Hand-over after the visit to the regional transplant service.

They move organs between hospitals by road and lose hours in traffic. They want an electric six-rotor aircraft that delivers organs in an insulated carrier. Their own ground crew will fly and repair it. They will take 60 a year.

**Flight**
- Loaded carrier: 5 kg. Take-off mass with it: 15 kg.
- Hover for 18 minutes fully loaded, drawing about 1,850 W at 44.4 V, which suits their chargers.
- Stand 2.5 g in gusts, and a 2.5 g touchdown on one side first.
- With one motor dead, enough lift must remain to come down.
- Day and night, in showers and dust, up to 40 °C.

**Organ**
- Their sterile jar is 88 mm across and 163 mm high, and weighs 0.7 kg filled.
- Their freezers hold standard 0.4 litre water packs, 163 x 94 x 34 mm, 0.46 kg each.
- Keep the jar cold for 12 hours at 40 °C, because a flight may be delayed.
- One gloved person loads and unloads without tools, then carries the closed carrier to theatre by hand.

**On the ground**
- It parks in a roof bay 1.6 m wide and 0.75 m high.
- Packed, it must pass a 900 mm door, again without tools.
- Crew must be able to make the rotors dead from outside before they reach in.
- A damaged arm is changed with hand tools, and the other arms stay fixed.

**Our side**
We are a light-metal shop that builds small aircraft. We have no carbon laminate, and assembly is by hand.

The designer's answer:

**What the flight asks of six rotors**

The carrier is 5 kg and two packs are 4 kg. I estimate 8 kg for airframe, drives and wiring, so I size for 17 kg, although the brief asks for 15. Hover then needs 17 x 9.81 / 6 = 28 N a rotor. A 2.5 g gust puts 70 N on each arm.

A 560 mm propeller has a disc of 0.246 m². At 28 N its ideal power is 191 W. At about 62 % overall efficiency, six take 1,850 W. Two six-cell 16 Ah packs in series hold 44.4 x 16 = 710 Wh, and 18 minutes uses 555 Wh, or 78 %. A 450 mm propeller would shorten the arms, but power rises by 560/450 to 2,300 W. That takes 690 Wh and leaves hardly any reserve.

The rotors stand 650 mm from the centre. Neighbours are then also 650 mm apart, with 90 mm between discs.

**Stacking it so that the arms can fold**

Spread, the aircraft is too wide for the door. Swung sideways, a 350 mm outer arm would meet the next fold, 300 mm away, before it lay along the hub, and lift would bend its hinge pin. They fold straight down instead.

That settles where the packs go. On top of the hub they would be easy to reach, but the hub would sit about 105 mm lower. With the packs on a tray between carrier and hub, the folded tips clear the ground by 89 mm; without that height they would strike it. Folded, the aircraft is about 770 mm across.

**The arm and its fold**

The arm is 25 x 0.8 mm 7075 tube. At the outer clamp's face, 70 N on a 490 mm lever gives 34 N m. Over a section modulus of 357 mm³ that is 96 MPa, far below the yield of 7075-T6, about 500 MPa.

The fold is a milled 6061 tongue in a fork, on a 6 mm shoulder screw 14 mm below the arm's axis. Thrust closes the joint: the tongue's shoulders press on the fork's cheeks. At 70 N the moment is 24.5 N m, and over a 26.5 mm lever the cheeks take 0.9 kN. I could let the lock pin carry this, but 0.3 mm of play at 28 mm from the pivot becomes nearly 4 mm at the motor. So the sprung 5 mm plunger only stops the arm from drooping. The same shoulders stop the fold at 90°, and two polyurethane washers are meant to hold an unlocked arm at any angle.

**Motor and folding propeller**

Each propeller is driven directly. I estimate 56 N and 1.5 N m at 4,800 rpm. A 120 rpm/V winding gives 0.08 N m an ampere, so the peak takes 19 A of the controller's 20 A. Hover needs 0.75 N m against 0.9 N m rated. I buy stator and magnet ring as a kit and turn base, bell and shaft around two 688 bearings.

The blades fold inward over the arm. A 35 g blade with its centre of mass near 125 mm pulls 0.035 x 0.125 x 503² = 1.1 kN at peak speed. On an 8 x 6 mm bush that is 23 MPa; the eye's 72 mm² beside it takes 15 MPa, or about 40 MPa at the hole's edge. Whether moist glass-filled nylon stands that at 40 °C, start after start, must be worked out and proved by spinning before release. With 720 blades a year in two hands, injection moulding is worth its two tools. Foam keepers hold the folded blades in transport.

**Hub and legs without carbon**

Two 1.5 mm 7075 plates, 46 mm apart, form the hub. Tabbed walls stand between them, bonded to the lower plate only, so that the upper one comes off. Laser cutting suits 60 sets a year and lets one file carry all the holes. Clamps, sockets and tees are milled from 6061; tubes are sawn and drilled in jigs.

For a touchdown on one side, two legs share 417 N. At a leg socket's mouth, 208 N on a 142 mm lever gives 30 N m, or 166 MPa in the 18 x 0.8 mm tube, even if cross bars and tray give no help.

**Holding the organ and keeping it cold**

Packs on all four sides leave 102 mm for the 88 mm jar, so the cavity is 170 mm square. About 34 mm of polyurethane foam over 0.26 m² leaks some 8 W at 40 °C. Four frozen packs absorb 1.6 kg x 334 kJ/kg = 530 kJ, about 18 hours. Two would give 9 hours, too few.

Body and lid are double-walled polyethylene, rotationally moulded as closed shells and then foamed. The cavity has 1.5° of draft.

Hanging the carrier from above would load its lid joint and make someone hold 5 kg up while latching it. It stands on two cross bars instead, in grooves 3 mm deep, between collars 256 mm apart. Rubber buffers stop 9 mm above the lid, so it lifts out of the grooves with 6 mm to spare; a gap of 4 mm would leave 1 mm, and a moulding 290 mm high can vary by more. Two buckled straps tie it down. A third keeps the lid shut. The hollow under it gives only 22 mm of finger room, which is tight for gloves, so a loop of 25 mm webbing, 266 mm round, is sewn about this strap as the handle. Pulled up, it leaves a hand an opening about 100 mm wide and 50 mm high; tucked into the hollow, it passes between the buffers.

**Leads, boards and making it safe**

Two power leads and a signal pair run inside each arm, through a window in the tongue. A heat-set coil in the outer tube gives the length that folding takes. The power board has a fused, keyed outlet for each arm. Each controller sits under its motor and sheds heat through a silicone pad into the pod's cover. The compass stands on a mast, 160 mm above the arm axes and their power leads.

A button in the rear wall drops all six throttle signals. Pulling one pack's plug cuts the supply, since the packs are in series. Each pack has a 150 A fuse inside, above the 120 A of full throttle; without it, only the protection boards would break a short in the main leads. Headlamps and tip lamps serve night flights.

**Building and repairing it**

Skids, cross bars, legs and tray come first, then the hub floor and power board. Each arm is wired and closed on the bench, laid in two split clamps and plugged in. Walls, top plate, flight controller, canopy and propellers follow; packs and carrier go in last.

Each clamp has its own screws, separate from the top plate's. To change an arm, the crew takes off the canopy and top plate and opens that arm's four clamp screws. The others stay clamped. The price is 30 plate screws.

**Against the brief**

The contactor asked for below is still missing from the model that follows. It can't be released without it.

- Payload 5 kg: not shown yet. Packs and jar are 2.5 kg; shell, foam and straps are estimated at about 2 kg. That leaves about 0.5 kg in hand, but the first carrier must be weighed to prove it.
- Take-off mass 15 kg: missed, at about 17 kg. Metal plates and tubes are part of the reason. I see no cheap way to shed 2 kg, so I ask the service: will 17 kg do, and 1.04 x 1,850 = 1,924 W at 40 °C?
- 18 minutes at 1,850 W: to be tested. The estimate leaves no margin on power, and the thinner air at 40 °C adds about 4 %.
- 44.4 V: met, 2 x 22.2 V in series. I ask the service whether its chargers take two such packs as a pair.
- 2.5 g in gusts and on one side: to be tested. Arm and leg tubes hold, at 96 and 166 MPa against 500, but the joints are not proved, nor are the 1.5 mm hub plates, which the arm clamps and leg sockets bend. I must calculate both before the load tests, and thicken what would yield.
- One motor dead: with its opposite idled, four rotors give 224 N against 167 N. They run above their rated torque, so only for a short descent. The two rotors beside each stopped one turn the same way, so yaw can't be steered apart from tilt; the descent is to be tested. The flight controller must still be set to hold lift and tilt then, and to let the heading swing.
- Cold for 12 hours: about 18 by estimate; to be tested.
- Jar and water packs: met, with 102 mm for the 88 mm jar and 185 mm of height for 163 mm.
- Loading and carrying without tools: to be tested. No step needs a tool, the carrier has 6 mm to spare under the buffers, and the loop has room for a glove. One gloved person must still try the buckles, the loop and the lift out of the grooves.
- Roof bay: met with the blades folded, 1,380 mm wide and 664 mm high.
- 900 mm door: met, 770 mm, with hand-pulled locks.
- Rotors made dead from outside: missed by the button and the pack plugs. They are on the hub, inside the ring of propellers, so the crew must first stop the rotors by radio. A contactor must go into the motors' feed alone, so that the receiver keeps its power; it carries 6 x 20 = 120 A, and a switched pre-charge keeps the contacts from welding. The crew opens it by hand-held radio and reaches in only when the tip lamps, fed through it, are dark; in flight it stays locked shut. Still to be worked out are its type and place, a separate feed for the power board's regulators, and a lock that no single fault can open in flight.
- Night: lamps fitted; their range is to be tested.
- Showers, dust and 40 °C: to be tested. The boards must still be varnished, but not their sockets and the barometer, and the motors are open and have only bearing shields and winding varnish.
- Arm change: met, with hex keys; four clamp screws free one arm, and the other five keep theirs.
- No carbon: met, with aluminium and plastics. 60 a year: open until the shop hours for 360 arms and motors are added up.

One risk stays with the crew: the blade keepers stand inside the propeller discs and must come off before flight. So each motor must first turn gently at low current and its controller report the speed, for which the throttle lines work both ways; the flight controller must bar take-off if a keeper holds one. That check isn't in the model yet.

design.py (build123d, millimetres) builds the pieces and their assembly, and ends with product, the parts list, where each made piece names the folder of its shop programs. Its other words: bodies: what moves as one, the first standing still; joins: how the copies of a body hold; joints: a tree, each at 0 in the pose drawn; stops: copies that meet at the end of a range; cables: drawn only; order: each copy with the way it comes from, and how far; show: about six seconds of the product at work; yearly: how many are made in a year; spec: the ratings, loads, sizes and flows of such a product; drives: what moves each axis; tools: tool points with their payload; balances: it walks, flies, swims or balances. Part 1 of 3:

FILE: design.py
"""Six-rotor aircraft that delivers organs in an insulated carrier. The nose is -y; it stands parked, blades folded."""

import functools
import math

from build123d import *


# Screws: thread -> pitch, clearance hole, key for a cap head, key for a button head
PITCH = {3: 0.5, 4: 0.7, 5: 0.8}
CLEAR = {3: 3.4, 4: 4.5, 5: 5.5}
CAP_KEY = {3: 2.5, 4: 3}
BUTTON_KEY = {3: 2, 4: 2.5, 5: 3}
NUT = {3: (5.5, 2.4, 4), 5: (8, 4.7, 6.2)}  # across flats, hexagon, over all
BOLT_HOLE = 3.2  # close hole of an M3 cross bolt
HEAD_BORE = 6  # counterbore for an M3 cap head
LEAD_IN = 0.5
BORE_PLAY = 0.05  # a turned piece in its bore, or a tube in a clamp that is slit right through
TUBE_PLAY = 0.1  # a tube in a closed fitting
TUBE_WALL = 0.8
BOARD_T = 1.6
RUBBER_GRIP = 0.5  # a rubber plug or bush is this much over its hole

# Layout
ARM_COUNT = 6
ARM_Z = 493
ROTOR_R = 650
FOLD_R = 300
ARM_D = 25
PACK_VOLTS, PEAK_AMPS = 44.4, 20  # twelve cells; what one motor draws from them

# Hub
SHEET_T = 1.5
EDGE_BREAK = 0.3  # chamfer on both faces of the hub plates, at rim and windows
HUB_R = 162
HUB_FACE = 44  # width of a plate's edge at an arm
HUB_GAP = 46
HUB_BOTTOM = ARM_Z - HUB_GAP / 2 - SHEET_T
HUB_TOP = ARM_Z + HUB_GAP / 2 + SHEET_T
ACCESS_R, DRAIN_D = 56, 70  # fuses, plugs and the power board come out by the top plate's opening; the bottom one drains
TOP_WINDOW, BOTTOM_WINDOW = (113, 127, 28, 36, 5), (68, 86, 12, 22, 5)  # radii and half widths to the corners, corner
WALL_R, WALL_L = 146, 120
TAB_X, TAB_L, TAB_PLAY, TAB_LEAD_IN = 30, 20, 0.3, 1
POST_D, POST_R, POST_THREAD, POST_CHAMFER = 6, 100, 8, 0.3
CLAMP_AT = (106, 156)
CLAMP_W, CLAMP_T, CLAMP_SPLIT = 40, 8, 0.4
CLAMP_SCREW_Y, CLAMP_SEAT, DECK_SCREW_Y = 16, 17, 7  # a clamp has its own screws, and the top plate its own
CLAMP_NOTCH = (21, 5, 3.2)  # width, depth, corner
DOWEL_D, DOWEL_L, DOWEL_SEAT, DOWEL_HOLE = 3, 12, 2.97, 3.1  # pressed in the inner clamp until level with its feet, free in the tube
TUBE_START = 98

# Nose panel and rear wall
PANEL_T = 3
NOSE_RIB = (22, 40, 6)
LAMP_X, LAMP_W, LAMP_H = 34, 36, 9
LAMP_SCREWS = [(x, y) for x in (-19, 19) for y in (-14, 14)]
LAMP_BOARD = (106, 38)
LAMP_STAND = 5
LAMP_PADS = [(2.5, -8), (-2.5, -8)]  # plus and minus
INLET_X, INLET_SCREW_X = 30, 15.5  # XT90 panel sockets
INLET_BODY, INLET_FLANGE = (21, 11, 16), (39, 14, 2.5)
INLET_POLE = 5.5
BUTTON_D, BUTTON_TRAVEL, BUTTON_DEPTH, BUTTON_TAB = 12, 1.5, 23, 2.5

# Slit collar round an arm tube
COLLAR_D, COLLAR_FLATS, COLLAR_L = 31, 29.6, 30
KEEL_Z, KEEL_W, KEEL_R = -20.5, 14, 2  # the lug that the pinch screw crosses
PINCH_Z, PINCH_SEAT, PINCH_FROM_MOUTH = -16.3, 4.5, 7
SLIT_W, SLIT_SAW, SLIT_Z, SLIT_RUN = 1.5, 32, -25, 13
BOLT_FROM_FLOOR = 11  # a short screw from each side keys the tube, and leaves its bore free for the leads

# Arm fold
PIN_D, PIN_Z, LUG = 6, 14, 6.5
LUG_CORNER = 8
PIVOT_HOLE, LOCK_HOLE = 6.03, 5.3
FOLD_FLOOR = 12  # from the pivot to the tube's end
TONGUE_W, TONGUE_PLAY, FORK_FLOOR = 16, 0.2, 7.5
FOLD_WAY = 13  # cable way
WINDOW_Z, WINDOW_CORNER, WINDOW_LIP = 6.7, 4.2, 5.5  # the leads bend between the tongue's two ears, round the lower one's lip
BRAKE_D, BRAKE_T, BRAKE_FITTED = 12, 1.5, 1.2  # two friction washers, good for 2.3 N m, hold an unlocked arm at any angle
EAR_W = TONGUE_W + TONGUE_PLAY - 2 * BRAKE_FITTED
FOLD_RANGE = 90
PIN_GRIP = 30
LOCK_THREAD, LOCK_PITCH, LOCK_PIN_D, LOCK_TRAVEL, LOCK_NECK = 8, 0.75, 5, 5, 6  # index plunger

# Motor pod
POD_R, POD_TAIL, POD_NOSE, POD_NOSE_W = 31, 46, 34, 24
POD_TOP, POD_BOTTOM = 15.5, -13.5
POD_WALL, POD_ROOF, POD_CORNER = 2, 2.5, 4.2
POD_ROOM_TAIL = (-38, 10.3, 4.5)
POD_SCREW_R, POD_BOSS_D, POD_THREAD = 24, 8, 7
POD_WAY, PILOT_D = 18, 16.1  # cable way, and the recess for the motor
PAD_T, PAD_FITTED, PAD_WINDOW = 3, 2.4, 4.4  # thermal pad, with room for the sockets' pins
ESC_Z = POD_BOTTOM + PAD_FITTED
ESC_PLAY = 0.5
# All leads enter at the pod's tail and run its length, so the controller hangs below the pod while its two plugs go in.
MOTOR_SOCKET_AT, MOTOR_SOCKET_L, MOTOR_POLE = (12, 0), 13.4, 3.5  # MR30
SUPPLY_SOCKET_AT, SUPPLY_SOCKET_L, SUPPLY_POLE = (1, -22), 15.4, 5  # XT30 with two signal pins
POD_SOCKET_W, POD_SOCKET_H, POD_PLUG_H, POD_PLUG_EXIT = 5.4, 8, 8, 14
POWER_PIN_HOLE, SIGNAL_PIN_HOLE, SOCKET_PIN_L = 1.8, 0.9, 2.8
PHASE_SLOT = (-24, 16, 6)  # x, length, width
PHASE_LANES = (-4.6, 0, 4.6)
TIP_LENS, TIP_LENS_Z, TIP_LENS_HOLE = (20, 13, 6), -4, 8
TIP_LED_X, LIGHT_PIPE_L = 26, 10
INNER_TUBE_L = FOLD_R - FOLD_FLOOR - TUBE_START
OUTER_TUBE_L = ROTOR_R - POD_TAIL - FOLD_R - FOLD_FLOOR
INNER_HOLES, INNER_DOWEL = [INNER_TUBE_L - BOLT_FROM_FLOOR], CLAMP_AT[0] - TUBE_START
OUTER_HOLES = [BOLT_FROM_FLOOR, OUTER_TUBE_L - BOLT_FROM_FLOOR]

# Motor; heights are from the pod's roof
MOTOR_D, MOTOR_H = 67, 31
BASE_D, BASE_T = 62, 3
BASE_HUB_D, BASE_HUB_H = 40, 6.5
MOTOR_PCD = 32
BASE_VENT_R, BASE_VENT_W, BASE_VENT_ARC = 25, 7, 50
STATOR_D, STATOR_BORE, STATOR_Z, STATOR_H = 60, 22, 9.5, 12
STATOR_SEAT_D, SLOTS, END_TURNS = 26, 24, 2
GLUE_PLAY = 0.05
BEARING_BORE, BEARING_D, BEARING_W = 8, 16, 5  # 688
LOW_BEARING_Z, TOP_BEARING_Z, LIP_D, LIP_T = -1, 17.5, 14, 1
BEARING_TOP = TOP_BEARING_Z + BEARING_W
BASE_TOP = BEARING_TOP + LIP_T
SLEEVE_D, SLEEVE_L = BEARING_D - BORE_PLAY, TOP_BEARING_Z - LOW_BEARING_Z - BEARING_W
SHAFT_SLEEVE_BORE = 8.1
SHAFT_END = LOW_BEARING_Z + 0.3  # short of the bearing, so that the end screw clamps both inner rings and their sleeve
RING_BORE, RING_Z, RING_TOP = 64.6, 6.5, 24.5
AIR_GAP, MAGNETS = 0.4, 28
BELL_TOP, BELL_T, BELL_HUB_D, BELL_EDGE, BELL_BOSS_D = 28, 3, 27, 1.5, 10.4
SPIGOT_D = RING_BORE - GLUE_PLAY
BELL_VENTS = 6
SHAFT_HEAD_D, SHAFT_TOP, SHAFT_PRESS, SHAFT_THREAD = 10, MOTOR_H + 2.5, 0.03, 10.5

# Folding propeller
PROP_D, PROP_PITCH = 560, 235  # 56 N and 1.5 N m at 4800 rpm
PIVOT_Y = 20
BLADE_FOLD = 92.5
ROOT_W, ROOT_T, WASHER_D, WASHER_T = 20, 6, 14, 0.5  # the eye bears a pull of 1.1 kN at 40 MPa
BLADE_PIN_D, BLADE_BUSH_D = 6, 8  # a plain shoulder in a wrapped bush
BLADE_PIN_L, BLADE_PIN_HEAD, BLADE_PIN_THREAD = 12, 2, 8  # the shoulder ends within the cap, so the nut sets the friction
PROP_HUB_T, PROP_CAP_T = 3, 2.5
PROP_BOSS = (28, 18.8, 3)  # it stops the blades at both ends of their swing
PROP_SCREWS = [(-9, 0), (9, 0)]
PROP_GAP = ROOT_T + 2 * WASHER_T
PROP_CAP_PLAY, PROP_CAP_HOLE = 0.5, 6.4  # the cap clears the boss, the hub's screw heads and a balancing spindle, and bears only on the washers
PROP_BOSS_H = PROP_GAP - PROP_CAP_PLAY
BLADE_Z = MOTOR_H + PROP_HUB_T + PROP_GAP / 2
BLADE_L = PROP_D / 2 - PIVOT_Y
BLADE_NECK, BLADE_FULL = 14, 56  # the twist runs in between these
BLADE_EDGE = 0.7  # land on the edges for the mould
BLADE_ROWS = [  # from the pivot: leading edge, trailing edge, back, face
    (BLADE_NECK, ROOT_W / 2, -ROOT_W / 2, ROOT_T / 2, ROOT_T / 2), (28, 10.8, -12.8, 3, 2.2), (42, 12.4, -17.5, 3.1, 1.3), (56, 14.5, -22, 3.2, 0.7),
    (84, 18, -26.5, 3.2, 0.5), (140, 20.5, -27, 2.8, 0.45), (196, 17, -20, 2.3, 0.45), (232, 13, -13.5, 1.8, 0.45),
    (250, 9, -10, 1.4, 0.45), (BLADE_L, 3, -6, 0.8, 0.45)]

# Blade keeper: firm closed-cell EVA, for transport; it is pulled off sideways before flight
KEEPER_R, KEEPER_T = 406, 20
KEEPER_HEAD_W, KEEPER_HEAD_Z, KEEPER_TOP = 62, 22, 70
KEEPER_NECK_W, KEEPER_FOOT = 42, -22
KEEPER_WINDOW, KEEPER_WINDOW_Z = (50, 6), POD_TOP + BLADE_Z + 0.3
KEEPER_THROAT, KEEPER_LIPS, KEEPER_FLARE = 20, 2, 10  # gaps that tube and blades squeeze through, and their lead-in angle
KEEPER_GRIP = 2  # the hole is this much under the tube
KEEPER_AWAY = 220

# Canopy; heights are from the top plate
CANOPY_CORE = 55  # across half of the hexagon that the profile runs round
CANOPY_RIM, CANOPY_LEDGE, CANOPY_CROWN = 82, 25, 43
CANOPY_BENDS = [(75, CANOPY_LEDGE - 5, 5), (62, CANOPY_LEDGE + 10, -10), (0, CANOPY_CROWN - 100, 100)]
CANOPY_T = 1.6
SCOOP_TOP, SCOOP_DRAFT, SCOOP_EDGE = 49, 38, 5
SCOOP_PLAN = [(34, -72, 14), (26, -40, 30), (12, 82, 14)]  # corners of its top, right half
VENT_W, VENT_H, VENT_Z = 76, 6, 42
MEMBRANE_T, MEMBRANE_LAP = 0.3, 3  # behind the slot, it lets air through and keeps rain out
VENT_Y = SCOOP_PLAN[0][1] - SCOOP_PLAN[0][2] - (SCOOP_TOP - VENT_Z) * math.tan(math.radians(SCOOP_DRAFT))
CANOPY_SCREW_R = 132
CANOPY_GAP = 0.6  # the trimmed rim stands clear of the plate
CANOPY_POST_L = CANOPY_GAP + CANOPY_LEDGE - CANOPY_T
LEDGE_Z = HUB_TOP + CANOPY_GAP + CANOPY_LEDGE

# Mast and receiver puck; they are wired on the bench and come off with the canopy
MAST_Y, MAST_D, MAST_L, MAST_HOLE = 80, 6, 93, 12.5
SOCKET_PLAY = 0.1  # mast and cross bars in their drilled sockets
FOOT_D, FOOT_H, FOOT_SOCKET, FOOT_WAY = 12, 26, 23, 4
FLANGE_D, FLANGE_T, FLANGE_TOP = 25, 4, 13  # bedded in sealant under the canopy's roof
FLANGE_SCREW_R, FLANGE_ANGLES = 9.7, (20, 160, 270)  # uneven, so that the compass can only face forward
MAST_KEY_D, MAST_KEY_X, MAST_MITRE = 2.1, 3, 30  # a dog point clocks the mast in its foot, and its mitred end the puck
PUCK_D, PUCK_WALL, PUCK_SOCKET = 55, 1.6, 8
PUCK_STEM, PUCK_NECK, PUCK_RIM_Z, PUCK_COVER_H = 10, (17, 8), 15, 8
MODULE_D, MODULE_KEY_D, MODULE_KEY_ANGLES = 46, 3, (90, 210)  # two pegs clock the receiver by notches in its rim
FOOT_Z = HUB_TOP + CANOPY_GAP + SCOOP_TOP - CANOPY_T - FLANGE_TOP
MAST_Z = FOOT_Z + FOOT_H - FOOT_SOCKET
PUCK_Z = MAST_Z + MAST_L - PUCK_SOCKET

# Avionics
POWER_BOARD_R, POWER_SCREW_R, SPACER_L = 50, 50, 10
POWER_Z = ARM_Z - HUB_GAP / 2 + SPACER_L
OUTLET_R, OUTLET = 41, (13, 10.2, 5.2)  # XT30 sockets
OUTLET_POLE, PLUG_L = 2.5, 10
SIGNAL_AT, FUSE_AT = (42, -13.5), (40.2, 10)  # signal socket and fuse holder beside each outlet
MAIN_PADS = [(10, 22), (-10, 22)]  # plus and minus
MAIN_HOLE, OUTLET_HOLE = 4, 2
LINK_AT = (4, -27)
LAMP_FEED_AT, LAMP_FEED_POLE = (-3, -45), 1.25  # JST XA, so that the 12 V lead and the throttles' JST GH leads cannot be swapped
DAMPER_AT, DAMPER_HOLE, DAMPER_H = 50, 6, 8
DAMPER_PLATE_W, DAMPER_SCALLOP = 116, 22
PILOT_W, PILOT_SCREW = 60, 25  # flight controller
PILOT_PLUGS = {"power": (0, -24), "receiver": (-24, 0), "radio": (24, 0), "compass": (-8, 24), "button": (9, 24)}
DAMPER_PLATE_Z = HUB_TOP + DAMPER_H
PILOT_Z = DAMPER_PLATE_Z + SHEET_T + SPACER_L
RADIO_X, RADIO, RECEIVER = 82, (28, 54, 14), (24, 40, 14)
AERIAL_AT, AERIAL_HOLE, AERIAL_L = (56, 130), 6.5, (86, 31)  # quarter-wave whips for 868 MHz and 2.4 GHz hang under the hub, behind the packs
SMA_D, SMA_PITCH, SMA_L, SMA_BODY, SMA_EXIT = 6.35, 0.706, 10, 8, 12  # SMA bulkhead, 1/4-36

# Leads
MAIN_D, ARM_LEAD_D, PHASE_D, SIGNAL_D, COAX_D, THIN_D = 5, 3.2, 2.5, 2, 1.8, 1.3
COIL_R, COIL_TURNS = 8, 3  # a heat-set coil, stretched in the outer tube, gives the 20 mm that the fold takes and draws them back
LANE_Y, LANE_Z = 1.8, 3.4  # the power leads lie below an arm's axis, the signal pair above it
GROMMET_WEB = 2

# Landing gear
SPLAY = 19
SKID_X, SKID_L, LEG_D, BAR_D = 264, 464, 18, 10
SKID_WALL = 1.5
LEG_Y = 75
SKID_PAD_D, SKID_PAD_L = 34, 100  # firm EVA; the tees stand 5.5 mm clear of the ground
SKID_Z = SKID_PAD_D / 2
GEAR_BOSS_D, GEAR_FLATS = 24, 23
TEE_H, TEE_SHOULDER, TEE_FLOOR, TEE_BOLT_Z = 52, 17, 12, 42
BAR_Z, BAR_FLOOR, BAR_BOLT, BAR_LUG_L, BAR_LUG_W = 45, 15, 29, 38, 16
LEG_L = 455
SIN, COS = math.sin(math.radians(SPLAY)), math.cos(math.radians(SPLAY))
LEG_RUN = (HUB_BOTTOM - SKID_Z) / COS
BAR_RUN = (BAR_Z - SKID_Z) / COS
BAR_L = 2 * (SKID_X - BAR_RUN * SIN - BAR_FLOOR)
SOCKET_L, SOCKET_BOLT_Z = 42, -28
SOCKET_FLOOR = TEE_FLOOR + LEG_L - LEG_RUN
SOCKET_FOOT = (-17, 12, 36, -11)  # from x, to x, width, underside
SOCKET_SCREWS = [(x, y) for x in (-8, 5) for y in (-13.5, 13.5)]
LEG_HOLES = [TEE_BOLT_Z - TEE_FLOOR, LEG_L + SOCKET_BOLT_Z - SOCKET_FLOOR]
SKID_HOLES = [SKID_L / 2 - LEG_Y, SKID_L / 2 + LEG_Y]
BAR_HOLES = [BAR_BOLT - BAR_FLOOR, BAR_L - BAR_BOLT + BAR_FLOOR]

# Battery tray
TRAY_Z, TRAY_T = 363, 2
TRAY_DECK, TRAY_WING = (160, 244), (262, 26)
TRAY_RUN = (TRAY_Z - TRAY_T - SKID_Z) / COS
TRAY_CLAMP_H, TRAY_CLAMP_TAIL, TRAY_CLAMP_W = 12, 26, 18
TRAY_PINCH = (-14.5, -6.5)
TRAY_SCREWS = [(-20, -5), (-20, 5)]
BATTERY, BATTERY_X, BATTERY_CAP = (72, 196, 80), 37, (58, 70, 20, 2)
MAT_T = 1.5
BATTERY_STRAP_Y, BATTERY_STRAP_W, BATTERY_STRAP_T = 40, 20, 1
BUFFER_D, BUFFER_H, BUFFER_X, BUFFER_Y = 20, 15, 40, 110  # the carrier lifts out of its grooves with 6 mm to spare

# Carrier
CARRIER_W, CARRIER_H, LID_H = 250, 290, 24
CARRIER_CORNER, CARRIER_EDGE, CARRIER_RIM = 14, 8, 4
GROOVE_R, GROOVE_DEPTH = 6, 3  # the cross bars lie in two grooves of the floor
STOP_D, STOP_T, STOP_PLAY = 24, 9, 3  # collars on the cross bars, each side of the carrier; its lid strap passes between them
GRIP, GRIP_DRAFT = (90, 130, 24), 5  # a hollow in the lid, under the lid strap
LOOP_W, LOOP_BEND = 25, 6  # the handle: a loop round the lid strap, tucked into the hollow
CARRIER_Z = BAR_Z + BAR_D / 2 - GROOVE_DEPTH
BODY_H = CARRIER_H - LID_H
BODY_PARTING = BODY_H - CARRIER_RIM
SHELL_T = 2
CAVITY_W, CAVITY_H, CAVITY_DRAFT, LID_PLUG, LID_PLAY = 170, 185, 1.5, 30, 1.5
CAVITY_FLOOR = BODY_H - LID_PLUG - CAVITY_H
FILL_D = 16
COOLANT = (94, 34, 163)
JAR_D, JAR_H = 88, COOLANT[2]
CUSHION_T = CAVITY_H - COOLANT[2]  # it fills the room over packs and jar, so the lid seats by its own weight
STRAP_W, STRAP_T, STRAP_X = 45, 1.5, 73  # two straps tie the carrier down and stay on the aircraft
STRAP_BEND = 3  # a third runs round its sides, keeps the lid shut and goes with it
BAND_Z = 89
BUCKLE_Z, BUCKLE_SPAN, BUCKLE_BAR = 230, 72, 4
SEWN_TAIL, FREE_TAIL = 34, 56  # the free tail is pulled to tighten the strap
BUCKLE_Y = CARRIER_W / 2 + STRAP_T + BUCKLE_BAR / 2
LABEL_H, LABEL_LAP = 90, 20  # a stiffened cloth panel between the straps, its foot sewn behind the band

LOW = (Align.CENTER, Align.CENTER, Align.MIN)
HIGH = (Align.CENTER, Align.CENTER, Align.MAX)


# Shared features

def facing(point, way):
    """A place at point whose z axis points the given way."""
    return Plane(origin=point, z_dir=way).location


def polar(radius, angle):
    return radius * math.cos(math.radians(angle)), radius * math.sin(math.radians(angle))


def straights(pulleys):
    """The straight runs of a band laid anticlockwise round pulleys (x, y, radius); a negative radius bends it the other way."""
    runs = []
    for (x0, y0, r0), (x1, y1, r1) in zip(pulleys, pulleys[1:]):
        heading = math.atan2(y1 - y0, x1 - x0) - math.asin((r1 - r0) / math.hypot(x1 - x0, y1 - y0))
        out = Vector(math.sin(heading), -math.cos(heading))
        runs.append((Vector(x0, y0) + out * r0, Vector(x1, y1) + out * r1))
    return runs


def band_edges(pulleys, closed=False):
    runs = straights(pulleys + pulleys[:1] if closed else pulleys)
    edges = []
    for (start, end), following in zip(runs, runs[1:] + [runs[0] if closed else None]):
        edges.append(Edge.make_line(start, end))
        if following and (following[0] - end).length > 1e-6:
            edges.append(Edge.make_tangent_arc(end, end - start, following[0]))
    return edges


def outline(pulleys):
    """The face inside a closed band."""
    return Sketch([Face(Wire(band_edges(pulleys, closed=True)))])


def webbing(pulleys, thickness):
    """The edge view of an open strap whose middle runs round the pulleys."""
    one, other = (band_edges([(x, y, r + side * thickness / 2) for x, y, r in pulleys]) for side in (1, -1))
    ends = [Edge.make_line(one[0] @ 0, other[0] @ 0), Edge.make_line(one[-1] @ 1, other[-1] @ 1)]
    return Sketch([Face(Wire(one + other + ends))])


def turned(points):
    """Revolves a profile of (radius, z) points into the part being built."""
    with BuildSketch(Plane.XZ) as profile:
        Polygon(*points, align=None)
    revolve(profile.sketch, Axis.Z)


def bore(place, d, depth, lead_in=0.0):
    """A flat-bottomed hole that goes down from place."""
    with Locations(place):
        Cylinder(d / 2, depth, align=HIGH, mode=Mode.SUBTRACT)
        if lead_in:
            Cone(d / 2, d / 2 + lead_in, lead_in, align=HIGH, mode=Mode.SUBTRACT)


def tapped(place, d, depth):
    """A blind thread, drilled three pitches deeper."""
    bore(place, d, depth)
    bore(place, d - PITCH[d], depth + 3 * PITCH[d])


def through(place, d):
    with Locations(place):
        Cylinder(d / 2, 4 * ARM_D, mode=Mode.SUBTRACT)


def cut_tube(d, length, cross_holes=(), under_holes=(), wall=TUBE_WALL):
    """Tube along x, with bolt holes across y and dowel holes in its underside."""
    with BuildPart() as tube:
        with BuildSketch(Plane.YZ):
            Circle(d / 2)
            Circle(d / 2 - wall, mode=Mode.SUBTRACT)
        extrude(amount=length)
        for x in cross_holes:
            through(facing((x, 0, 0), (0, 1, 0)), BOLT_HOLE)
        for x in under_holes:
            bore(Pos(x, 0, 0), DOWEL_HOLE, d)
    return tube.part


def collar_section():
    keel = [(side * (KEEL_W / 2 - KEEL_R), KEEL_Z + KEEL_R, KEEL_R) for side in (-1, 1)]
    with BuildSketch() as section:
        add(outline([(0, 0, COLLAR_D / 2), *keel]))
        Rectangle(COLLAR_FLATS, 2 * COLLAR_D, mode=Mode.INTERSECT)
    return section.sketch


def collar_places(floor, way):
    """Along x: the mouth, the pinch screw, the two collar screws and the end of the saw's run."""
    mouth = floor + way * COLLAR_L
    return mouth, mouth - way * PINCH_FROM_MOUTH, floor + way * BOLT_FROM_FLOOR, mouth - way * SLIT_RUN


def add_collar(floor, way):
    """A slit collar on the part being built: the tube ends at x = floor and leaves along way."""
    mouth, pinch, bolt, saw = collar_places(floor, way)
    extrude(Plane.YZ.offset(floor).location * collar_section(), COLLAR_L, dir=(way, 0, 0))
    bore(facing((mouth, 0, 0), (way, 0, 0)), ARM_D + TUBE_PLAY, COLLAR_L, LEAD_IN)
    with BuildSketch(Plane.XZ) as slit:
        SlotCenterPoint((mouth, SLIT_Z), (saw, SLIT_Z), SLIT_SAW)
    extrude(slit.sketch, SLIT_W / 2, both=True, mode=Mode.SUBTRACT)
    through(facing((bolt, 0, 0), (0, 1, 0)), 3)
    through(facing((pinch, 0, PINCH_Z), (0, 1, 0)), 3)
    bore(facing((pinch, 0, PINCH_Z), (0, -1, 0)), CLEAR[3], COLLAR_D)
    bore(facing((pinch, PINCH_SEAT, PINCH_Z), (0, -1, 0)), HEAD_BORE, COLLAR_D)


# Places

ARM_ANGLES = [k * 360 / ARM_COUNT for k in range(ARM_COUNT)]
WALL_ANGLES = [a + 180 / ARM_COUNT for a in ARM_ANGLES]
REAR, FRONT = WALL_ANGLES.index(90), WALL_ANGLES.index(270)
ARMS = [Rot(0, 0, a) * Pos(0, 0, ARM_Z) for a in ARM_ANGLES]
FOLDS = [arm * Pos(FOLD_R, 0, 0) for arm in ARMS]
PODS = [arm * Pos(ROTOR_R, 0, 0) for arm in ARMS]
MOTORS = [pod * Pos(0, 0, POD_TOP) for pod in PODS]
WALLS = [Rot(0, 0, a) * Plane.YZ.shift_origin((0, 0, ARM_Z)).offset(WALL_R).location for a in WALL_ANGLES]
ROOTS = [arm * Pos(x, 0, 0) for arm in ARMS for x in CLAMP_AT]
COLLARS = [(place, floor, way) for fold, pod in zip(FOLDS, PODS) for place, floor, way in ((fold, -FOLD_FLOOR, -1), (fold, FOLD_FLOOR, 1), (pod, -POD_TAIL, -1))]
PIVOTS = [[motor * Pos(0, side * PIVOT_Y, 0) for side in (1, -1)] for motor in MOTORS]
BLADES = [[pivot * Pos(0, 0, BLADE_Z) * Rot(0, 0, side * (90 + BLADE_FOLD)) for pivot, side in zip(pair, (1, -1))] for pair in PIVOTS]
SIDES = [Rot(0, 0, a) for a in (0, 180)]
SKIDS = [side * Pos(SKID_X, 0, SKID_Z) * Rot(0, -SPLAY, 0) for side in SIDES]
LEGS = [(skid * Pos(0, end * LEG_Y, 0), end) for skid in SKIDS for end in (-1, 1)]  # with the way that is outward along its y
LEVEL = Rot(0, SPLAY, 0)  # from a leg's axes back to level ones
ROOT_SCREWS, DECK_SCREWS = ([(p.X, p.Y) for root in ROOTS for side in (-1, 1) for p in [(root * Pos(0, side * y, 0)).position]] for y in (CLAMP_SCREW_Y, DECK_SCREW_Y))
POSTS = [polar(POST_R, a) for a in WALL_ANGLES]
CANOPY_SCREWS = [polar(CANOPY_SCREW_R, a) for a in ARM_ANGLES if a % 180]
POWER_SCREWS = [polar(POWER_SCREW_R, a) for a in WALL_ANGLES if a % 180 != 90]
OUTLET_PINS = [[tuple(Vector(OUTLET_R + OUTLET_HOLE, side * OUTLET_POLE).rotate(Axis.Z, a))[:2] for side in (1, -1)] for a in ARM_ANGLES]
POD_SCREWS = [polar(POD_SCREW_R, a) for a in range(45, 360, 90)]
MOTOR_PINS = [(MOTOR_SOCKET_AT[0], MOTOR_SOCKET_AT[1] + k * MOTOR_POLE) for k in (-1, 0, 1)]
SUPPLY_PINS = [(SUPPLY_SOCKET_AT[0] + k * SUPPLY_POLE, SUPPLY_SOCKET_AT[1]) for k in (1, 0)]  # plus and minus
THROTTLE_PINS = [(SUPPLY_SOCKET_AT[0] - SUPPLY_POLE, SUPPLY_SOCKET_AT[1] + y) for y in (1, -1)]
FLANGE_SCREWS = [polar(FLANGE_SCREW_R, a) for a in FLANGE_ANGLES]
MODULE_KEYS = [polar(MODULE_D / 2, a) for a in MODULE_KEY_ANGLES]
AERIAL_SPOTS = [(side * AERIAL_AT[0], AERIAL_AT[1]) for side in (1, -1)]
MOTOR_SCREWS = [polar(MOTOR_PCD / 2, a) for a in range(45, 360, 90)]
CORNERS = [(-1, -1), (1, -1), (1, 1), (-1, 1)]
DAMPERS = [(x * DAMPER_AT, y * DAMPER_AT) for x, y in CORNERS]
PILOT_SCREWS = [(x * PILOT_SCREW, y * PILOT_SCREW) for x, y in CORNERS]
BUFFERS = [(x * BUFFER_X, y * BUFFER_Y) for x, y in CORNERS]
LEG_SCREWS = [(p.X, p.Y) for leg, _ in LEGS for x, y in SOCKET_SCREWS for p in [(leg * Pos(0, 0, LEG_RUN) * LEVEL * Pos(x, y, 0)).position]]
TRAY_HOLES = [(p.X, p.Y) for leg, _ in LEGS for x, y in TRAY_SCREWS for p in [(leg * Pos(0, 0, TRAY_RUN) * LEVEL * Pos(x, y, 0)).position]]


# Hub

def hub_sketch():
    """What both hub plates have: the outline, the slots for the walls, and holes for the posts."""
    corners = [Vector(HUB_R, y).rotate(Axis.Z, a) for a in ARM_ANGLES for y in (-HUB_FACE / 2, HUB_FACE / 2)]
    with BuildSketch() as plate:
        Polygon(*corners, align=None)
        fillet(plate.vertices(), 6)
        with PolarLocations(WALL_R + SHEET_T / 2, ARM_COUNT, WALL_ANGLES[0]), Locations((0, -TAB_X), (0, TAB_X)):
            SlotCenterToCenter(TAB_L, SHEET_T + TAB_PLAY, rotation=90, mode=Mode.SUBTRACT)
        with Locations(*POSTS):
            Circle(CLEAR[3] / 2, mode=Mode.SUBTRACT)
    return plate.sketch


def add_windows(inner, outer, narrow, wide, corner):
    """Lightens the plate being sketched between each two arms."""
    with PolarLocations(0, ARM_COUNT, WALL_ANGLES[0]):
        add(outline([(inner, -narrow, corner), (outer, -wide, corner), (outer, wide, corner), (inner, narrow, corner)]), mode=Mode.SUBTRACT)


def make_bottom_plate():
    with BuildPart() as plate:
        with BuildSketch():
            add(hub_sketch())
            add_windows(*BOTTOM_WINDOW)
            Circle(DRAIN_D / 2, mode=Mode.SUBTRACT)
            with Locations(*ROOT_SCREWS, *LEG_SCREWS, *POWER_SCREWS):
                Circle(CLEAR[3] / 2, mode=Mode.SUBTRACT)
            with Locations(*AERIAL_SPOTS):
                Circle(AERIAL_HOLE / 2, mode=Mode.SUBTRACT)
        extrude(amount=SHEET_T)
    return plate.part


def make_top_plate():
    with BuildPart() as plate:
        with BuildSketch():
            add(hub_sketch())
            add_windows(*TOP_WINDOW)
            add(outline([(*polar((ACCESS_R - 10) / math.cos(math.pi / 6), a), 10) for a in ARM_ANGLES]), mode=Mode.SUBTRACT)
            with Locations(*DECK_SCREWS, *CANOPY_SCREWS):
                Circle(CLEAR[3] / 2, mode=Mode.SUBTRACT)
            with Locations(*DAMPERS):
                Circle(DAMPER_HOLE / 2, mode=Mode.SUBTRACT)
        extrude(amount=SHEET_T)
    return plate.part


def wall_sketch():
    with BuildSketch() as wall:
        Rectangle(WALL_L, HUB_GAP - TAB_PLAY)
        with Locations((-TAB_X, 0), (TAB_X, 0)):
            Rectangle(TAB_L, HUB_GAP + 2 * SHEET_T)
        tab_ends = wall.vertices().group_by(Axis.Y)
        chamfer(tab_ends[0] + tab_ends[-1], TAB_LEAD_IN)
    return wall.sketch


def make_side_wall():
    with BuildPart() as wall:
        extrude(wall_sketch(), SHEET_T)
    return wall.part


def make_rear_wall():
    with BuildPart() as wall:
        with BuildSketch():
            add(wall_sketch())
            Circle(BUTTON_D / 2 + 0.15, mode=Mode.SUBTRACT)
            with Locations((-INLET_X, 0), (INLET_X, 0)):
                RectangleRounded(INLET_BODY[0] + 0.5, INLET_BODY[1] + 0.5, 2, mode=Mode.SUBTRACT)
                with Locations((-INLET_SCREW_X, 0), (INLET_SCREW_X, 0)):
                    Circle(CLEAR[3] / 2, mode=Mode.SUBTRACT)
        extrude(amount=SHEET_T)
    return wall.part


def make_nose_panel():
    back = SHEET_T - PANEL_T
    with BuildPart() as panel:
        extrude(wall_sketch(), SHEET_T)
        Box(WALL_L, HUB_GAP - 2 * TAB_PLAY, -back, align=HIGH)
        with BuildSketch(Plane.XY.offset(SHEET_T)):
            RectangleRounded(NOSE_RIB[0], NOSE_RIB[1], 8)
        extrude(amount=NOSE_RIB[2], taper=15)
        fillet(panel.faces().sort_by(Axis.Z)[-1].edges(), 3)
        with Locations(*[(x, y, back) for x, y in LAMP_SCREWS]):
            Cylinder(3.6, LAMP_STAND, align=HIGH)
        for x, y in LAMP_SCREWS:
            through(Pos(x, y), CLEAR[3])
        with BuildSketch(), Locations((-LAMP_X, 0), (LAMP_X, 0)):
            SlotOverall(LAMP_W - 2, LAMP_H - 2)
        extrude(amount=PANEL_T, both=True, mode=Mode.SUBTRACT)
    return panel.part


def make_headlamp_lens():
    with BuildPart() as lens:
        with BuildSketch():
            SlotOverall(LAMP_W, LAMP_H)
        extrude(amount=3)
        fillet(lens.faces().sort_by(Axis.Z)[-1].edges(), 2)
        with BuildSketch():
            SlotOverall(LAMP_W - 2.4, LAMP_H - 2.4)
        extrude(amount=-PANEL_T + 0.5)
    return lens.part


def bare_board(face, holes, lead_holes=()):
    with BuildPart() as board:
        with BuildSketch():
            add(face)
            with Locations(*holes):
                Circle(BOLT_HOLE / 2, mode=Mode.SUBTRACT)
            for places, d in lead_holes:
                with Locations(*places):
                    Circle(d / 2, mode=Mode.SUBTRACT)
        extrude(amount=BOARD_T)
    return board.part


def rounded_square(width, depth, radius):
    return outline([(x * (width / 2 - radius), y * (depth / 2 - radius), radius) for x, y in CORNERS])


def make_lamp_board():
    return bare_board(rounded_square(*LAMP_BOARD, 3), LAMP_SCREWS)


def make_power_board():
    face = outline([(*polar((POWER_BOARD_R - 8) / math.cos(math.pi / 6), a), 8) for a in WALL_ANGLES])
    return bare_board(face, POWER_SCREWS, [(MAIN_PADS, MAIN_HOLE), *[(pins, OUTLET_HOLE) for pins in OUTLET_PINS]])


def make_flight_controller():
    return bare_board(rounded_square(PILOT_W, PILOT_W, 4), PILOT_SCREWS)


def make_damper_plate():
    with BuildPart() as plate:
        with BuildSketch() as face:
            Rectangle(DAMPER_PLATE_W, DAMPER_PLATE_W)
            with PolarLocations(DAMPER_PLATE_W / 2 + 30, 4):
                Circle(30 + DAMPER_SCALLOP, mode=Mode.SUBTRACT)
            fillet(face.vertices(), 4)
            Circle(PILOT_SCREW, mode=Mode.SUBTRACT)
            with Locations(*DAMPERS):
                Circle(DAMPER_HOLE / 2, mode=Mode.SUBTRACT)
            with Locations(*PILOT_SCREWS):
                Circle(CLEAR[3] / 2, mode=Mode.SUBTRACT)
        extrude(amount=SHEET_T)
    return plate.part


def post(length):
    with BuildPart() as part:
        Cylinder(POST_D / 2, length, align=LOW)
        chamfer(part.edges().filter_by(GeomType.CIRCLE), POST_CHAMFER)
        tapped(Pos(0, 0, length), 3, POST_THREAD)
        tapped(Rot(180, 0, 0), 3, POST_THREAD)
    return part.part


def make_hub_post():
    return post(HUB_GAP)


def make_canopy_post():
    return post(CANOPY_POST_L)


def half_clamp(screw_hole):
    """The half under a tube that lies along x."""
    with BuildPart() as clamp:
        with BuildSketch(Plane.YZ):
            with Locations((0, -CLAMP_SPLIT / 2)):
                Rectangle(CLAMP_W, (HUB_GAP - CLAMP_SPLIT) / 2, align=(Align.CENTER, Align.MAX))
            Circle(ARM_D / 2, mode=Mode.SUBTRACT)
        extrude(amount=CLAMP_T / 2, both=True)
        for y in (-CLAMP_SCREW_Y, CLAMP_SCREW_Y):
            through(Pos(0, y), screw_hole)
    return clamp.part


def make_lower_clamp():
    width, depth, corner = CLAMP_NOTCH
    with BuildPart() as clamp:
        add(half_clamp(3))
        with BuildSketch(Plane.YZ), Locations((0, -HUB_GAP / 2)):
            RectangleRounded(width, 2 * depth, corner)
        extrude(amount=CLAMP_T, both=True, mode=Mode.SUBTRACT)
        through(Pos(), DOWEL_SEAT)
    return clamp.part


def make_upper_clamp():
    with BuildPart() as clamp:
        add(half_clamp(CLEAR[3]))
        for side in (-1, 1):
            bore(Pos(0, side * CLAMP_SCREW_Y, -CLAMP_SEAT), HEAD_BORE, HUB_GAP)
            tapped(facing((0, side * DECK_SCREW_Y, -HUB_GAP / 2), (0, 0, -1)), 3, POST_THREAD)
    return clamp.part


# Canopy and mast

def canopy_form(inset=0.0, below=0.0):
    """The solid under the canopy's outside, or under a surface inset from it."""
    (skirt_x, skirt_z, skirt_r), *_ = CANOPY_BENDS
    lean = (CANOPY_RIM - skirt_x - skirt_r) / skirt_z
    bends = [(CANOPY_RIM + 30 * lean, -30, 0), *CANOPY_BENDS, (-10, CANOPY_CROWN, 0)]
    edges = band_edges([(x, z, r - inset) for x, z, r in bends])
    start, end = edges[0] @ 0, edges[-1] @ 1
    with BuildSketch(Plane.XZ) as profile:
        add(Face(Wire(edges + [Edge.make_line(end, (end.X, start.Y)), Edge.make_line((end.X, start.Y), start)])))
        with Locations((0, -below)):
            Rectangle(2 * CANOPY_RIM, 2 * CANOPY_RIM, align=Align.MIN, mode=Mode.INTERSECT)
    half_side = CANOPY_CORE * math.tan(math.pi / 6)
    with BuildPart() as sector:
        extrude(Pos(CANOPY_CORE, half_side) * profile.sketch, 2 * half_side, dir=(0, -1, 0))
        revolve(Pos(CANOPY_CORE, half_side) * profile.sketch, Axis((CANOPY_CORE, half_side, 0), (0, 0, 1)), 360 / ARM_COUNT)
    lean = math.radians(SCOOP_DRAFT)
    corners = SCOOP_PLAN + [(-x, y, r) for x, y, r in reversed(SCOOP_PLAN)]
    foot = outline([(x, y, r + (SCOOP_TOP - skirt_z) * math.tan(lean) - inset / math.cos(lean)) for x, y, r in corners])
    with BuildPart() as scoop:
        extrude(Pos(0, 0, skirt_z) * foot, SCOOP_TOP - inset - skirt_z, taper=SCOOP_DRAFT)
        fillet(scoop.faces().sort_by(Axis.Z)[-1].edges(), SCOOP_EDGE - inset)
    with BuildPart() as form:
        with BuildSketch(Plane.XY.offset(-below)):
            RegularPolygon(CANOPY_CORE, ARM_COUNT, major_radius=False)
        extrude(amount=CANOPY_CROWN - inset + below)
        with PolarLocations(0, ARM_COUNT, WALL_ANGLES[0]):
            add(sector.part)
        add(scoop.part)
    return form.part


VENT = Plane(Pos(0, VENT_Y, VENT_Z) * Rot(90 - SCOOP_DRAFT, 0, 0))


def make_canopy():
    with BuildPart() as canopy:
        add(canopy_form())
        add(canopy_form(CANOPY_T, below=1), mode=Mode.SUBTRACT)
        with BuildSketch(VENT):
            SlotOverall(VENT_W, VENT_H)
        extrude(amount=2 * CANOPY_T, both=True, mode=Mode.SUBTRACT)
        for x, y in CANOPY_SCREWS:
            through(Pos(x, y, CANOPY_LEDGE), CLEAR[4])
        through(Pos(0, MAST_Y, SCOOP_TOP), MAST_HOLE)
        for x, y in FLANGE_SCREWS:
            through(Pos(x, MAST_Y + y, SCOOP_TOP), CLEAR[3])
    return canopy.part


def make_vent_membrane():
    """Bought flat, and drawn as it lies on the canopy's inside."""
    with BuildPart() as membrane:
        with BuildSketch(VENT):
            SlotOverall(VENT_W + 2 * MEMBRANE_LAP, VENT_H + 2 * MEMBRANE_LAP)
        extrude(amount=VENT_H, both=True)
        add(canopy_form(CANOPY_T), mode=Mode.INTERSECT)
        add(canopy_form(CANOPY_T + MEMBRANE_T), mode=Mode.SUBTRACT)
    return membrane.part


def foot_profile():
    """Radius and height, from the mouth of the socket down."""
    boss, rim, under = FOOT_D / 2, FLANGE_D / 2, FLANGE_TOP - FLANGE_T
    return [(boss - LEAD_IN, FOOT_H), (boss, FOOT_H - LEAD_IN), (boss, FLANGE_TOP), (rim, FLANGE_TOP), (rim, under), (boss, under), (boss, LEAD_IN), (boss - LEAD_IN, 0)]


def make_mast_foot():
    with BuildPart() as foot:
        turned([(0, FOOT_H), *foot_profile(), (0, 0)])
        bore(Pos(0, 0, FOOT_H), MAST_D + SOCKET_PLAY, FOOT_SOCKET)
        through(Pos(), FOOT_WAY)
        for x, y in FLANGE_SCREWS:
            through(Pos(x, y), 3)
        bore(facing((0, 0, FOOT_H - FOOT_SOCKET + MAST_KEY_X), (0, -1, 0)), 3, FOOT_D)
    return foot.part


def make_mast():
    with BuildPart() as mast:
        add(cut_tube(MAST_D, MAST_L + MAST_D))
        split(bisect_by=Plane((MAST_L, 0, 0), z_dir=(*polar(1, -MAST_MITRE), 0)), keep=Keep.BOTTOM)
        bore(facing((MAST_KEY_X, 0, 0), (0, -1, 0)), MAST_KEY_D, MAST_D)
    return mast.part


def make_puck_base():
    rim, seat = PUCK_D / 2, PUCK_D / 2 - PUCK_WALL - 0.15
    with BuildPart() as socket:
        Cylinder(MAST_D / 2 + 0.1, PUCK_RIM_Z, align=LOW)
        split(bisect_by=Plane(Pos(0, 0, PUCK_SOCKET) * Rot(MAST_MITRE, 0, 0)), keep=Keep.BOTTOM)
    with BuildPart() as base:
        turned([(0, 0), (PUCK_STEM / 2, 0), (PUCK_NECK[0] / 2, PUCK_NECK[1]), (rim, PUCK_RIM_Z - 1.5), (rim, PUCK_RIM_Z),
                (seat, PUCK_RIM_Z), (seat, PUCK_RIM_Z + 2), (seat - PUCK_WALL, PUCK_RIM_Z + 2), (seat - PUCK_WALL, PUCK_RIM_Z),
                (seat - 6, PUCK_RIM_Z), (PUCK_STEM / 2, PUCK_RIM_Z - 3.5), (0, PUCK_RIM_Z - 3.5)])
        with Locations(*[(x, y, PUCK_RIM_Z) for x, y in MODULE_KEYS]):
            Cylinder(MODULE_KEY_D / 2, 2, align=LOW)
        add(socket.part, mode=Mode.SUBTRACT)
        through(Pos(), FOOT_WAY)
    return base.part


def make_puck_cover():
    with BuildPart() as cover:
        Cylinder(PUCK_D / 2, PUCK_COVER_H, align=LOW)
        fillet(cover.edges().sort_by(Axis.Z)[-1], 3)
        bore(Rot(180, 0, 0), PUCK_D - 2 * PUCK_WALL, PUCK_COVER_H - PUCK_WALL)
    return cover.part


# Arms

def make_inner_tube():
    return cut_tube(ARM_D, INNER_TUBE_L, INNER_HOLES, [INNER_DOWEL])


def make_outer_tube():
    return cut_tube(ARM_D, OUTER_TUBE_L, OUTER_HOLES)


def fold_half(way):
    """The collar on the side given by way, and a lug that reaches past the pins. The lug's flats stop the fold at both ends."""
    with BuildPart() as half:
        with BuildSketch(Plane.XZ) as side:
            with Locations((way * (FOLD_FLOOR - LUG) / 2, 0)):
                Rectangle(FOLD_FLOOR + LUG, 2 * (PIN_Z + LUG))
            fillet(side.vertices().group_by(Axis.X)[0 if way > 0 else -1], LUG_CORNER)
            with Locations((0, -PIN_Z)):
                Circle(PIVOT_HOLE / 2, mode=Mode.SUBTRACT)
        extrude(amount=COLLAR_FLATS / 2, both=True)
        add_collar(way * FOLD_FLOOR, way)
        through(facing((0, 0, 0), (1, 0, 0)), FOLD_WAY)
    return half.part


def make_fork():
    with BuildPart() as fork:
        add(fold_half(-1))
        with Locations((-FORK_FLOOR, 0, 0)):
            Box(ARM_D, TONGUE_W + TONGUE_PLAY, 2 * ARM_D, align=(Align.MIN, Align.CENTER, Align.CENTER), mode=Mode.SUBTRACT)
        bore(facing((0, 0, PIN_Z), (0, -1, 0)), LOCK_THREAD, COLLAR_D)
    return fork.part


def make_tongue():
    with BuildPart() as tongue:
        add(fold_half(1))
        with Locations(*[(LUG, side * TONGUE_W, 0) for side in (-1, 1)]):
            Box(ARM_D, TONGUE_W, 2 * ARM_D, align=(Align.MAX, Align.CENTER, Align.CENTER), mode=Mode.SUBTRACT)
        with Locations(*[(LUG, side * (EAR_W + TONGUE_W) / 2, 0) for side in (-1, 1)]):
            Box(ARM_D, TONGUE_W, ARM_D, align=(Align.MAX, Align.CENTER, Align.MAX), mode=Mode.SUBTRACT)
        with BuildSketch(Plane.XZ):
            inside, lip = (LUG - WINDOW_CORNER, WINDOW_Z - WINDOW_CORNER), (WINDOW_LIP - LUG, -WINDOW_Z - WINDOW_LIP)
            add(outline([(inside[0], -inside[1], WINDOW_CORNER), (*inside, WINDOW_CORNER), (-2 * LUG, WINDOW_Z, 0), (-2 * LUG, -PIN_Z, 0), (-LUG, -PIN_Z, 0), (*lip, -WINDOW_LIP)]))
        extrude(amount=TONGUE_W, both=True, mode=Mode.SUBTRACT)
        through(facing((0, 0, PIN_Z), (0, 1, 0)), LOCK_HOLE)
    return tongue.part


def pod_plan():
    nose = [(POD_NOSE - 3, side * (POD_NOSE_W / 2 - 3), 3) for side in (-1, 1)]
    return outline([(0, 0, POD_R), (-POD_TAIL, COLLAR_FLATS / 2, 0), (-POD_TAIL, -COLLAR_FLATS / 2, 0), (0, 0, POD_R), *nose])


def pod_room(inset=0.0):
    x, y, radius = POD_ROOM_TAIL
    return outline([(0, 0, POD_R - POD_WALL - inset), (x, y, radius - inset), (x, -y, radius - inset)])


def make_motor_pod():
    with BuildPart() as pod:
        extrude(Pos(0, 0, POD_BOTTOM) * pod_plan(), POD_TOP - POD_BOTTOM)
        add_collar(-POD_TAIL, -1)
        extrude(Pos(0, 0, POD_BOTTOM) * pod_room(), PAD_FITTED + BOARD_T, mode=Mode.SUBTRACT)
        with BuildSketch(Plane.XY.offset(POD_BOTTOM)) as room:  # the controller is pressed on four bosses
            add(pod_room())
            with PolarLocations(POD_SCREW_R + POD_BOSS_D, 4, 45):
                SlotCenterToCenter(2 * POD_BOSS_D, POD_BOSS_D, mode=Mode.SUBTRACT)
            offset(amount=-POD_CORNER)
            offset(amount=POD_CORNER)
        extrude(amount=POD_TOP - POD_ROOF - POD_BOTTOM, mode=Mode.SUBTRACT)
        for x, y in POD_SCREWS:
            tapped(facing((x, y, ESC_Z + BOARD_T), (0, 0, -1)), 3, POD_THREAD)
        bore(facing((-POD_TAIL, 0, 0), (-1, 0, 0)), POD_WAY, 8)
        bore(facing((POD_NOSE, 0, TIP_LENS_Z), (1, 0, 0)), TIP_LENS_HOLE, 8)
        bore(Pos(0, 0, POD_TOP), PILOT_D, -LOW_BEARING_Z)  # the lower bearing is the motor's pilot
        with BuildSketch(Plane.XY.offset(POD_TOP)):
            Circle(LIP_D / 2)
            with Locations(*MOTOR_SCREWS):
                Circle(CLEAR[4] / 2)
            with Locations((PHASE_SLOT[0], 0)):
                SlotOverall(*PHASE_SLOT[1:], rotation=90)
        extrude(amount=-POD_ROOF, mode=Mode.SUBTRACT)
    return pod.part


def pod_sheet(face, thickness, hole):
    with BuildPart() as sheet:
        with BuildSketch():
            add(face)
            with Locations(*POD_SCREWS):
                Circle(hole / 2, mode=Mode.SUBTRACT)
        extrude(amount=thickness)
    return sheet.part


def make_pod_cover():
    with BuildSketch() as face:
        add(pod_plan())
        with Locations((-POD_TAIL, 0)):
            Rectangle(1, 2 * POD_R, mode=Mode.SUBTRACT)
    return pod_sheet(face.sketch, SHEET_T, CLEAR[3])


def make_thermal_pad():
    with BuildSketch() as face:
        add(pod_room(ESC_PLAY))
        with Locations(MOTOR_SOCKET_AT):
            SlotCenterToCenter(2 * MOTOR_POLE, PAD_WINDOW, rotation=90, mode=Mode.SUBTRACT)
        with Locations(SUPPLY_SOCKET_AT):
            SlotCenterToCenter(2 * SUPPLY_POLE, PAD_WINDOW, mode=Mode.SUBTRACT)
    return pod_sheet(face.sketch, PAD_T, CLEAR[3])


def make_motor_controller():
    return bare_board(pod_room(ESC_PLAY), POD_SCREWS, [(MOTOR_PINS + SUPPLY_PINS, POWER_PIN_HOLE), (THROTTLE_PINS, SIGNAL_PIN_HOLE)])


def make_tip_lens():
    """Its peg is a light pipe: the slanted end lies over the controller's LED and turns the light outward."""
    with BuildPart() as lens:
        with BuildSketch():
            SlotOverall(*TIP_LENS[:2])
        extrude(amount=TIP_LENS[2])
        chamfer(lens.faces().sort_by(Axis.Z)[-1].edges(), 3)  # a flat top with bevelled edges
        Cylinder(TIP_LENS_HOLE / 2 - 0.15, LIGHT_PIPE_L, align=HIGH)
        split(bisect_by=Plane((0, 0, TIP_LED_X - POD_NOSE), z_dir=(0, -1, 1)), keep=Keep.TOP)
    return lens.part

def make_blade_keeper():
    head, neck = KEEPER_HEAD_W / 2, KEEPER_NECK_W / 2
    right = [(neck - 5, KEEPER_FOOT + 5, 5), (neck + 5, KEEPER_HEAD_Z - 5, -5), (head - 4, KEEPER_HEAD_Z + 5, 4), (head - 5, KEEPER_TOP - 5, 5)]
    with BuildPart() as keeper:
        with BuildSketch():
            add(outline(right + [(-x, y, r) for x, y, r in reversed(right)]))
            Circle((ARM_D - KEEPER_GRIP) / 2, mode=Mode.SUBTRACT)
            with Locations((0, KEEPER_WINDOW_Z)):
                SlotOverall(*KEEPER_WINDOW, mode=Mode.SUBTRACT)
            for x, z, gap in ((ARM_D / 5, 0, KEEPER_THROAT), (KEEPER_WINDOW[0] / 2 - 1, KEEPER_WINDOW_Z, KEEPER_LIPS)):
                mouth = gap / 2 + head * math.tan(math.radians(KEEPER_FLARE))
                with Locations((x, z)):
                    Polygon((0, -gap / 2), (head, -mouth), (head, mouth), (0, gap / 2), align=None, mode=Mode.SUBTRACT)
        extrude(amount=KEEPER_T)
    return keeper.part


# Motor

def base_profile():
    """Radius and height, from the top of the tube down to the flange."""
    tube = (STATOR_BORE - GLUE_PLAY) / 2
    return [(tube - LEAD_IN, BASE_TOP), (tube, BASE_TOP - LEAD_IN), (tube, STATOR_Z), (STATOR_SEAT_D / 2, STATOR_Z), (STATOR_SEAT_D / 2, BASE_HUB_H),
            (BASE_HUB_D / 2, BASE_HUB_H), (BASE_HUB_D / 2, BASE_T), (BASE_D / 2, BASE_T), (BASE_D / 2, 0)]


def make_motor_base():
    with BuildPart() as base:
        turned([(LIP_D / 2, BASE_TOP), *base_profile(), (LIP_D / 2, 0)])
        bore(Rot(180, 0, 0), BEARING_D, BEARING_TOP, LEAD_IN)
        for x, y in MOTOR_SCREWS:
            through(Pos(x, y), 4)
        with BuildSketch(), PolarLocations(0, 4):
            SlotArc(Edge.make_circle(BASE_VENT_R, start_angle=-BASE_VENT_ARC / 2, end_angle=BASE_VENT_ARC / 2), BASE_VENT_W)
        extrude(amount=BASE_T, mode=Mode.SUBTRACT)
    return base.part


def sleeve(outside, inside):
    with BuildPart() as part:
        Cylinder(outside / 2, SLEEVE_L, align=LOW)
        through(Pos(), inside)
    return part.part


def make_bearing_sleeve():
    return sleeve(SLEEVE_D, LIP_D)


def make_shaft_sleeve():
    return sleeve(BELL_BOSS_D, SHAFT_SLEEVE_BORE)


def bell_profile():
    """Radius and height, from the propeller's seat to the rim."""
    rim = MOTOR_D / 2
    return [(BELL_HUB_D / 2, MOTOR_H), (BELL_HUB_D / 2, BELL_TOP), (rim - BELL_EDGE, BELL_TOP), (rim, BELL_TOP - BELL_EDGE), (rim, RING_TOP)]


def make_bell():
    spigot, under = SPIGOT_D / 2, BELL_TOP - BELL_T
    with BuildPart() as bell:
        turned([(0, MOTOR_H), *bell_profile(), (spigot, RING_TOP), (spigot, BEARING_TOP), (spigot - BELL_EDGE, BEARING_TOP), (spigot - BELL_EDGE, under),
                (BELL_BOSS_D / 2, under), (BELL_BOSS_D / 2, BEARING_TOP), (0, BEARING_TOP)])
        bore(Pos(0, 0, MOTOR_H), BEARING_BORE, MOTOR_H, LEAD_IN)
        for x, y in PROP_SCREWS:
            through(Pos(x, y), 3)
        vent = outline([(*polar(r, a), 3) for r, a in ((18.5, -14), (26, -18), (26, 18), (18.5, 14))])
        with BuildSketch(Plane.XY.offset(under)), PolarLocations(0, BELL_VENTS, 180 / BELL_VENTS):
            add(vent)
        extrude(amount=BELL_T, mode=Mode.SUBTRACT)
    return bell.part


def shaft_profile():
    """Radius and height: the journal, the seat that is pressed in the bell, and the head that pilots the propeller."""
    journal, seat, head = BEARING_BORE / 2, (BEARING_BORE + SHAFT_PRESS) / 2, (SHAFT_HEAD_D - BORE_PLAY) / 2
    return [(journal - 0.3, SHAFT_END), (journal, SHAFT_END + 0.3), (journal, BEARING_TOP), (seat, BEARING_TOP + LEAD_IN), (seat, MOTOR_H),
            (head, MOTOR_H), (head, SHAFT_TOP - LEAD_IN), (head - LEAD_IN, SHAFT_TOP)]


def make_motor_shaft():
    with BuildPart() as shaft:
        turned([(0, SHAFT_END), *shaft_profile(), (0, SHAFT_TOP)])
        tapped(facing((0, 0, SHAFT_END), (0, 0, -1)), 5, SHAFT_THREAD)
    return shaft.part


def make_stator():
    """Bought wound: laminated yoke, teeth with their shoes, and a coil on each tooth."""
    rim = STATOR_D / 2
    with BuildPart() as stator:
        with BuildSketch(Plane.XY.offset(STATOR_Z)):
            Circle(rim)
            Circle(rim - 1.6, mode=Mode.SUBTRACT)
            with PolarLocations(rim, SLOTS, 180 / SLOTS):
                Rectangle(5, 1.6, mode=Mode.SUBTRACT)
            Circle(rim - 12)
            with PolarLocations(rim - 7, SLOTS):
                Rectangle(12, 2.6)
            Circle(STATOR_BORE / 2, mode=Mode.SUBTRACT)
        extrude(amount=STATOR_H)
        with Locations((0, 0, STATOR_Z + STATOR_H / 2)), PolarLocations(rim - 6.8, SLOTS):
            Box(9.4, 4.5, STATOR_H + 2 * END_TURNS)
    return stator.part


def make_magnet_ring():
    with BuildPart() as ring:
        with BuildSketch(Plane.XY.offset(STATOR_Z - 0.5)):
            Circle(RING_BORE / 2)
            Circle(STATOR_D / 2 + AIR_GAP, mode=Mode.SUBTRACT)
            with PolarLocations(RING_BORE / 2, MAGNETS):
                Rectangle(6, 1.2, mode=Mode.SUBTRACT)
        extrude(amount=STATOR_H + 1)
        turned([(RING_BORE / 2, RING_Z), (MOTOR_D / 2, RING_Z), (MOTOR_D / 2, RING_TOP), (RING_BORE / 2, RING_TOP)])
    return ring.part


def make_inner_ring():
    with BuildPart() as ring:
        Cylinder(5.3, BEARING_W, align=LOW)
        through(Pos(), BEARING_BORE)
    return ring.part


def make_outer_ring():
    with BuildPart() as ring:
        Cylinder(BEARING_D / 2, BEARING_W, align=LOW)
        through(Pos(), 10.7)
        for shield in (Pos(0, 0, BEARING_W), Rot(180, 0, 0)):
            bore(shield, 13.4, 0.3)
    return ring.part


# Propeller

def prop_plate(middle_hole, screw_hole):
    length, width, corner = PROP_BOSS
    x, y = length / 2 - corner, width / 2 - corner
    with BuildSketch() as plate:
        add(outline([(0, -PIVOT_Y, WASHER_D / 2), (x, -y, corner), (x, y, corner), (0, PIVOT_Y, WASHER_D / 2), (-x, y, corner), (-x, -y, corner)]))
        Circle(middle_hole / 2, mode=Mode.SUBTRACT)
        with Locations((0, -PIVOT_Y), (0, PIVOT_Y)):
            Circle(BLADE_PIN_D / 2, mode=Mode.SUBTRACT)
        with Locations(*PROP_SCREWS):
            Circle(screw_hole / 2, mode=Mode.SUBTRACT)
    return plate.sketch


def make_propeller_hub():
    plate = prop_plate(SHAFT_HEAD_D, CLEAR[3])
    with BuildPart() as hub:
        extrude(plate, PROP_HUB_T)
        with BuildSketch(Plane.XY.offset(PROP_HUB_T)):
            add(plate)
            RectangleRounded(*PROP_BOSS, mode=Mode.INTERSECT)
        extrude(amount=PROP_BOSS_H)
    return hub.part


def make_propeller_cap():
    with BuildPart() as cap:
        extrude(prop_plate(PROP_CAP_HOLE, PROP_CAP_HOLE), PROP_CAP_T)
    return cap.part


def blade_slope(x):
    """Rise of the chord line across the blade: flat at the neck, a helix of constant pitch further out."""
    run = min(max((x - BLADE_NECK) / (BLADE_FULL - BLADE_NECK), 0), 1)
    return run * run * (3 - 2 * run) * PROP_PITCH / (2 * math.pi * (x + PIVOT_Y))


def blade_section(x, lead, trail, back, face):
    """An aerofoil across x, thickest a third of the way back; at the neck it is a flat rectangle."""
    square = max(0, 1 - (x - BLADE_NECK) / (BLADE_FULL - BLADE_NECK)) ** 2
    shares = (0, 0.04, 0.14, 0.33, 0.55, 0.8, 1)
    fullness = (0, 0.4, 0.78, 1, 0.86, 0.45, 0)
    sides = []
    for height in (back, -face):
        land = math.copysign(BLADE_EDGE / 2 + square * (abs(height) - BLADE_EDGE / 2), height)
        across = [lead + (trail - lead) * share for share in shares]
        sides.append([Vector(x, y, y * blade_slope(x) + land + (height - land) * full) for y, full in zip(across, fullness)])
    top, bottom = (Edge.make_spline(side, parameters=list(shares)) for side in sides)
    return Wire([top, Edge.make_line(top @ 1, bottom @ 1), bottom, Edge.make_line(bottom @ 0, top @ 0)])
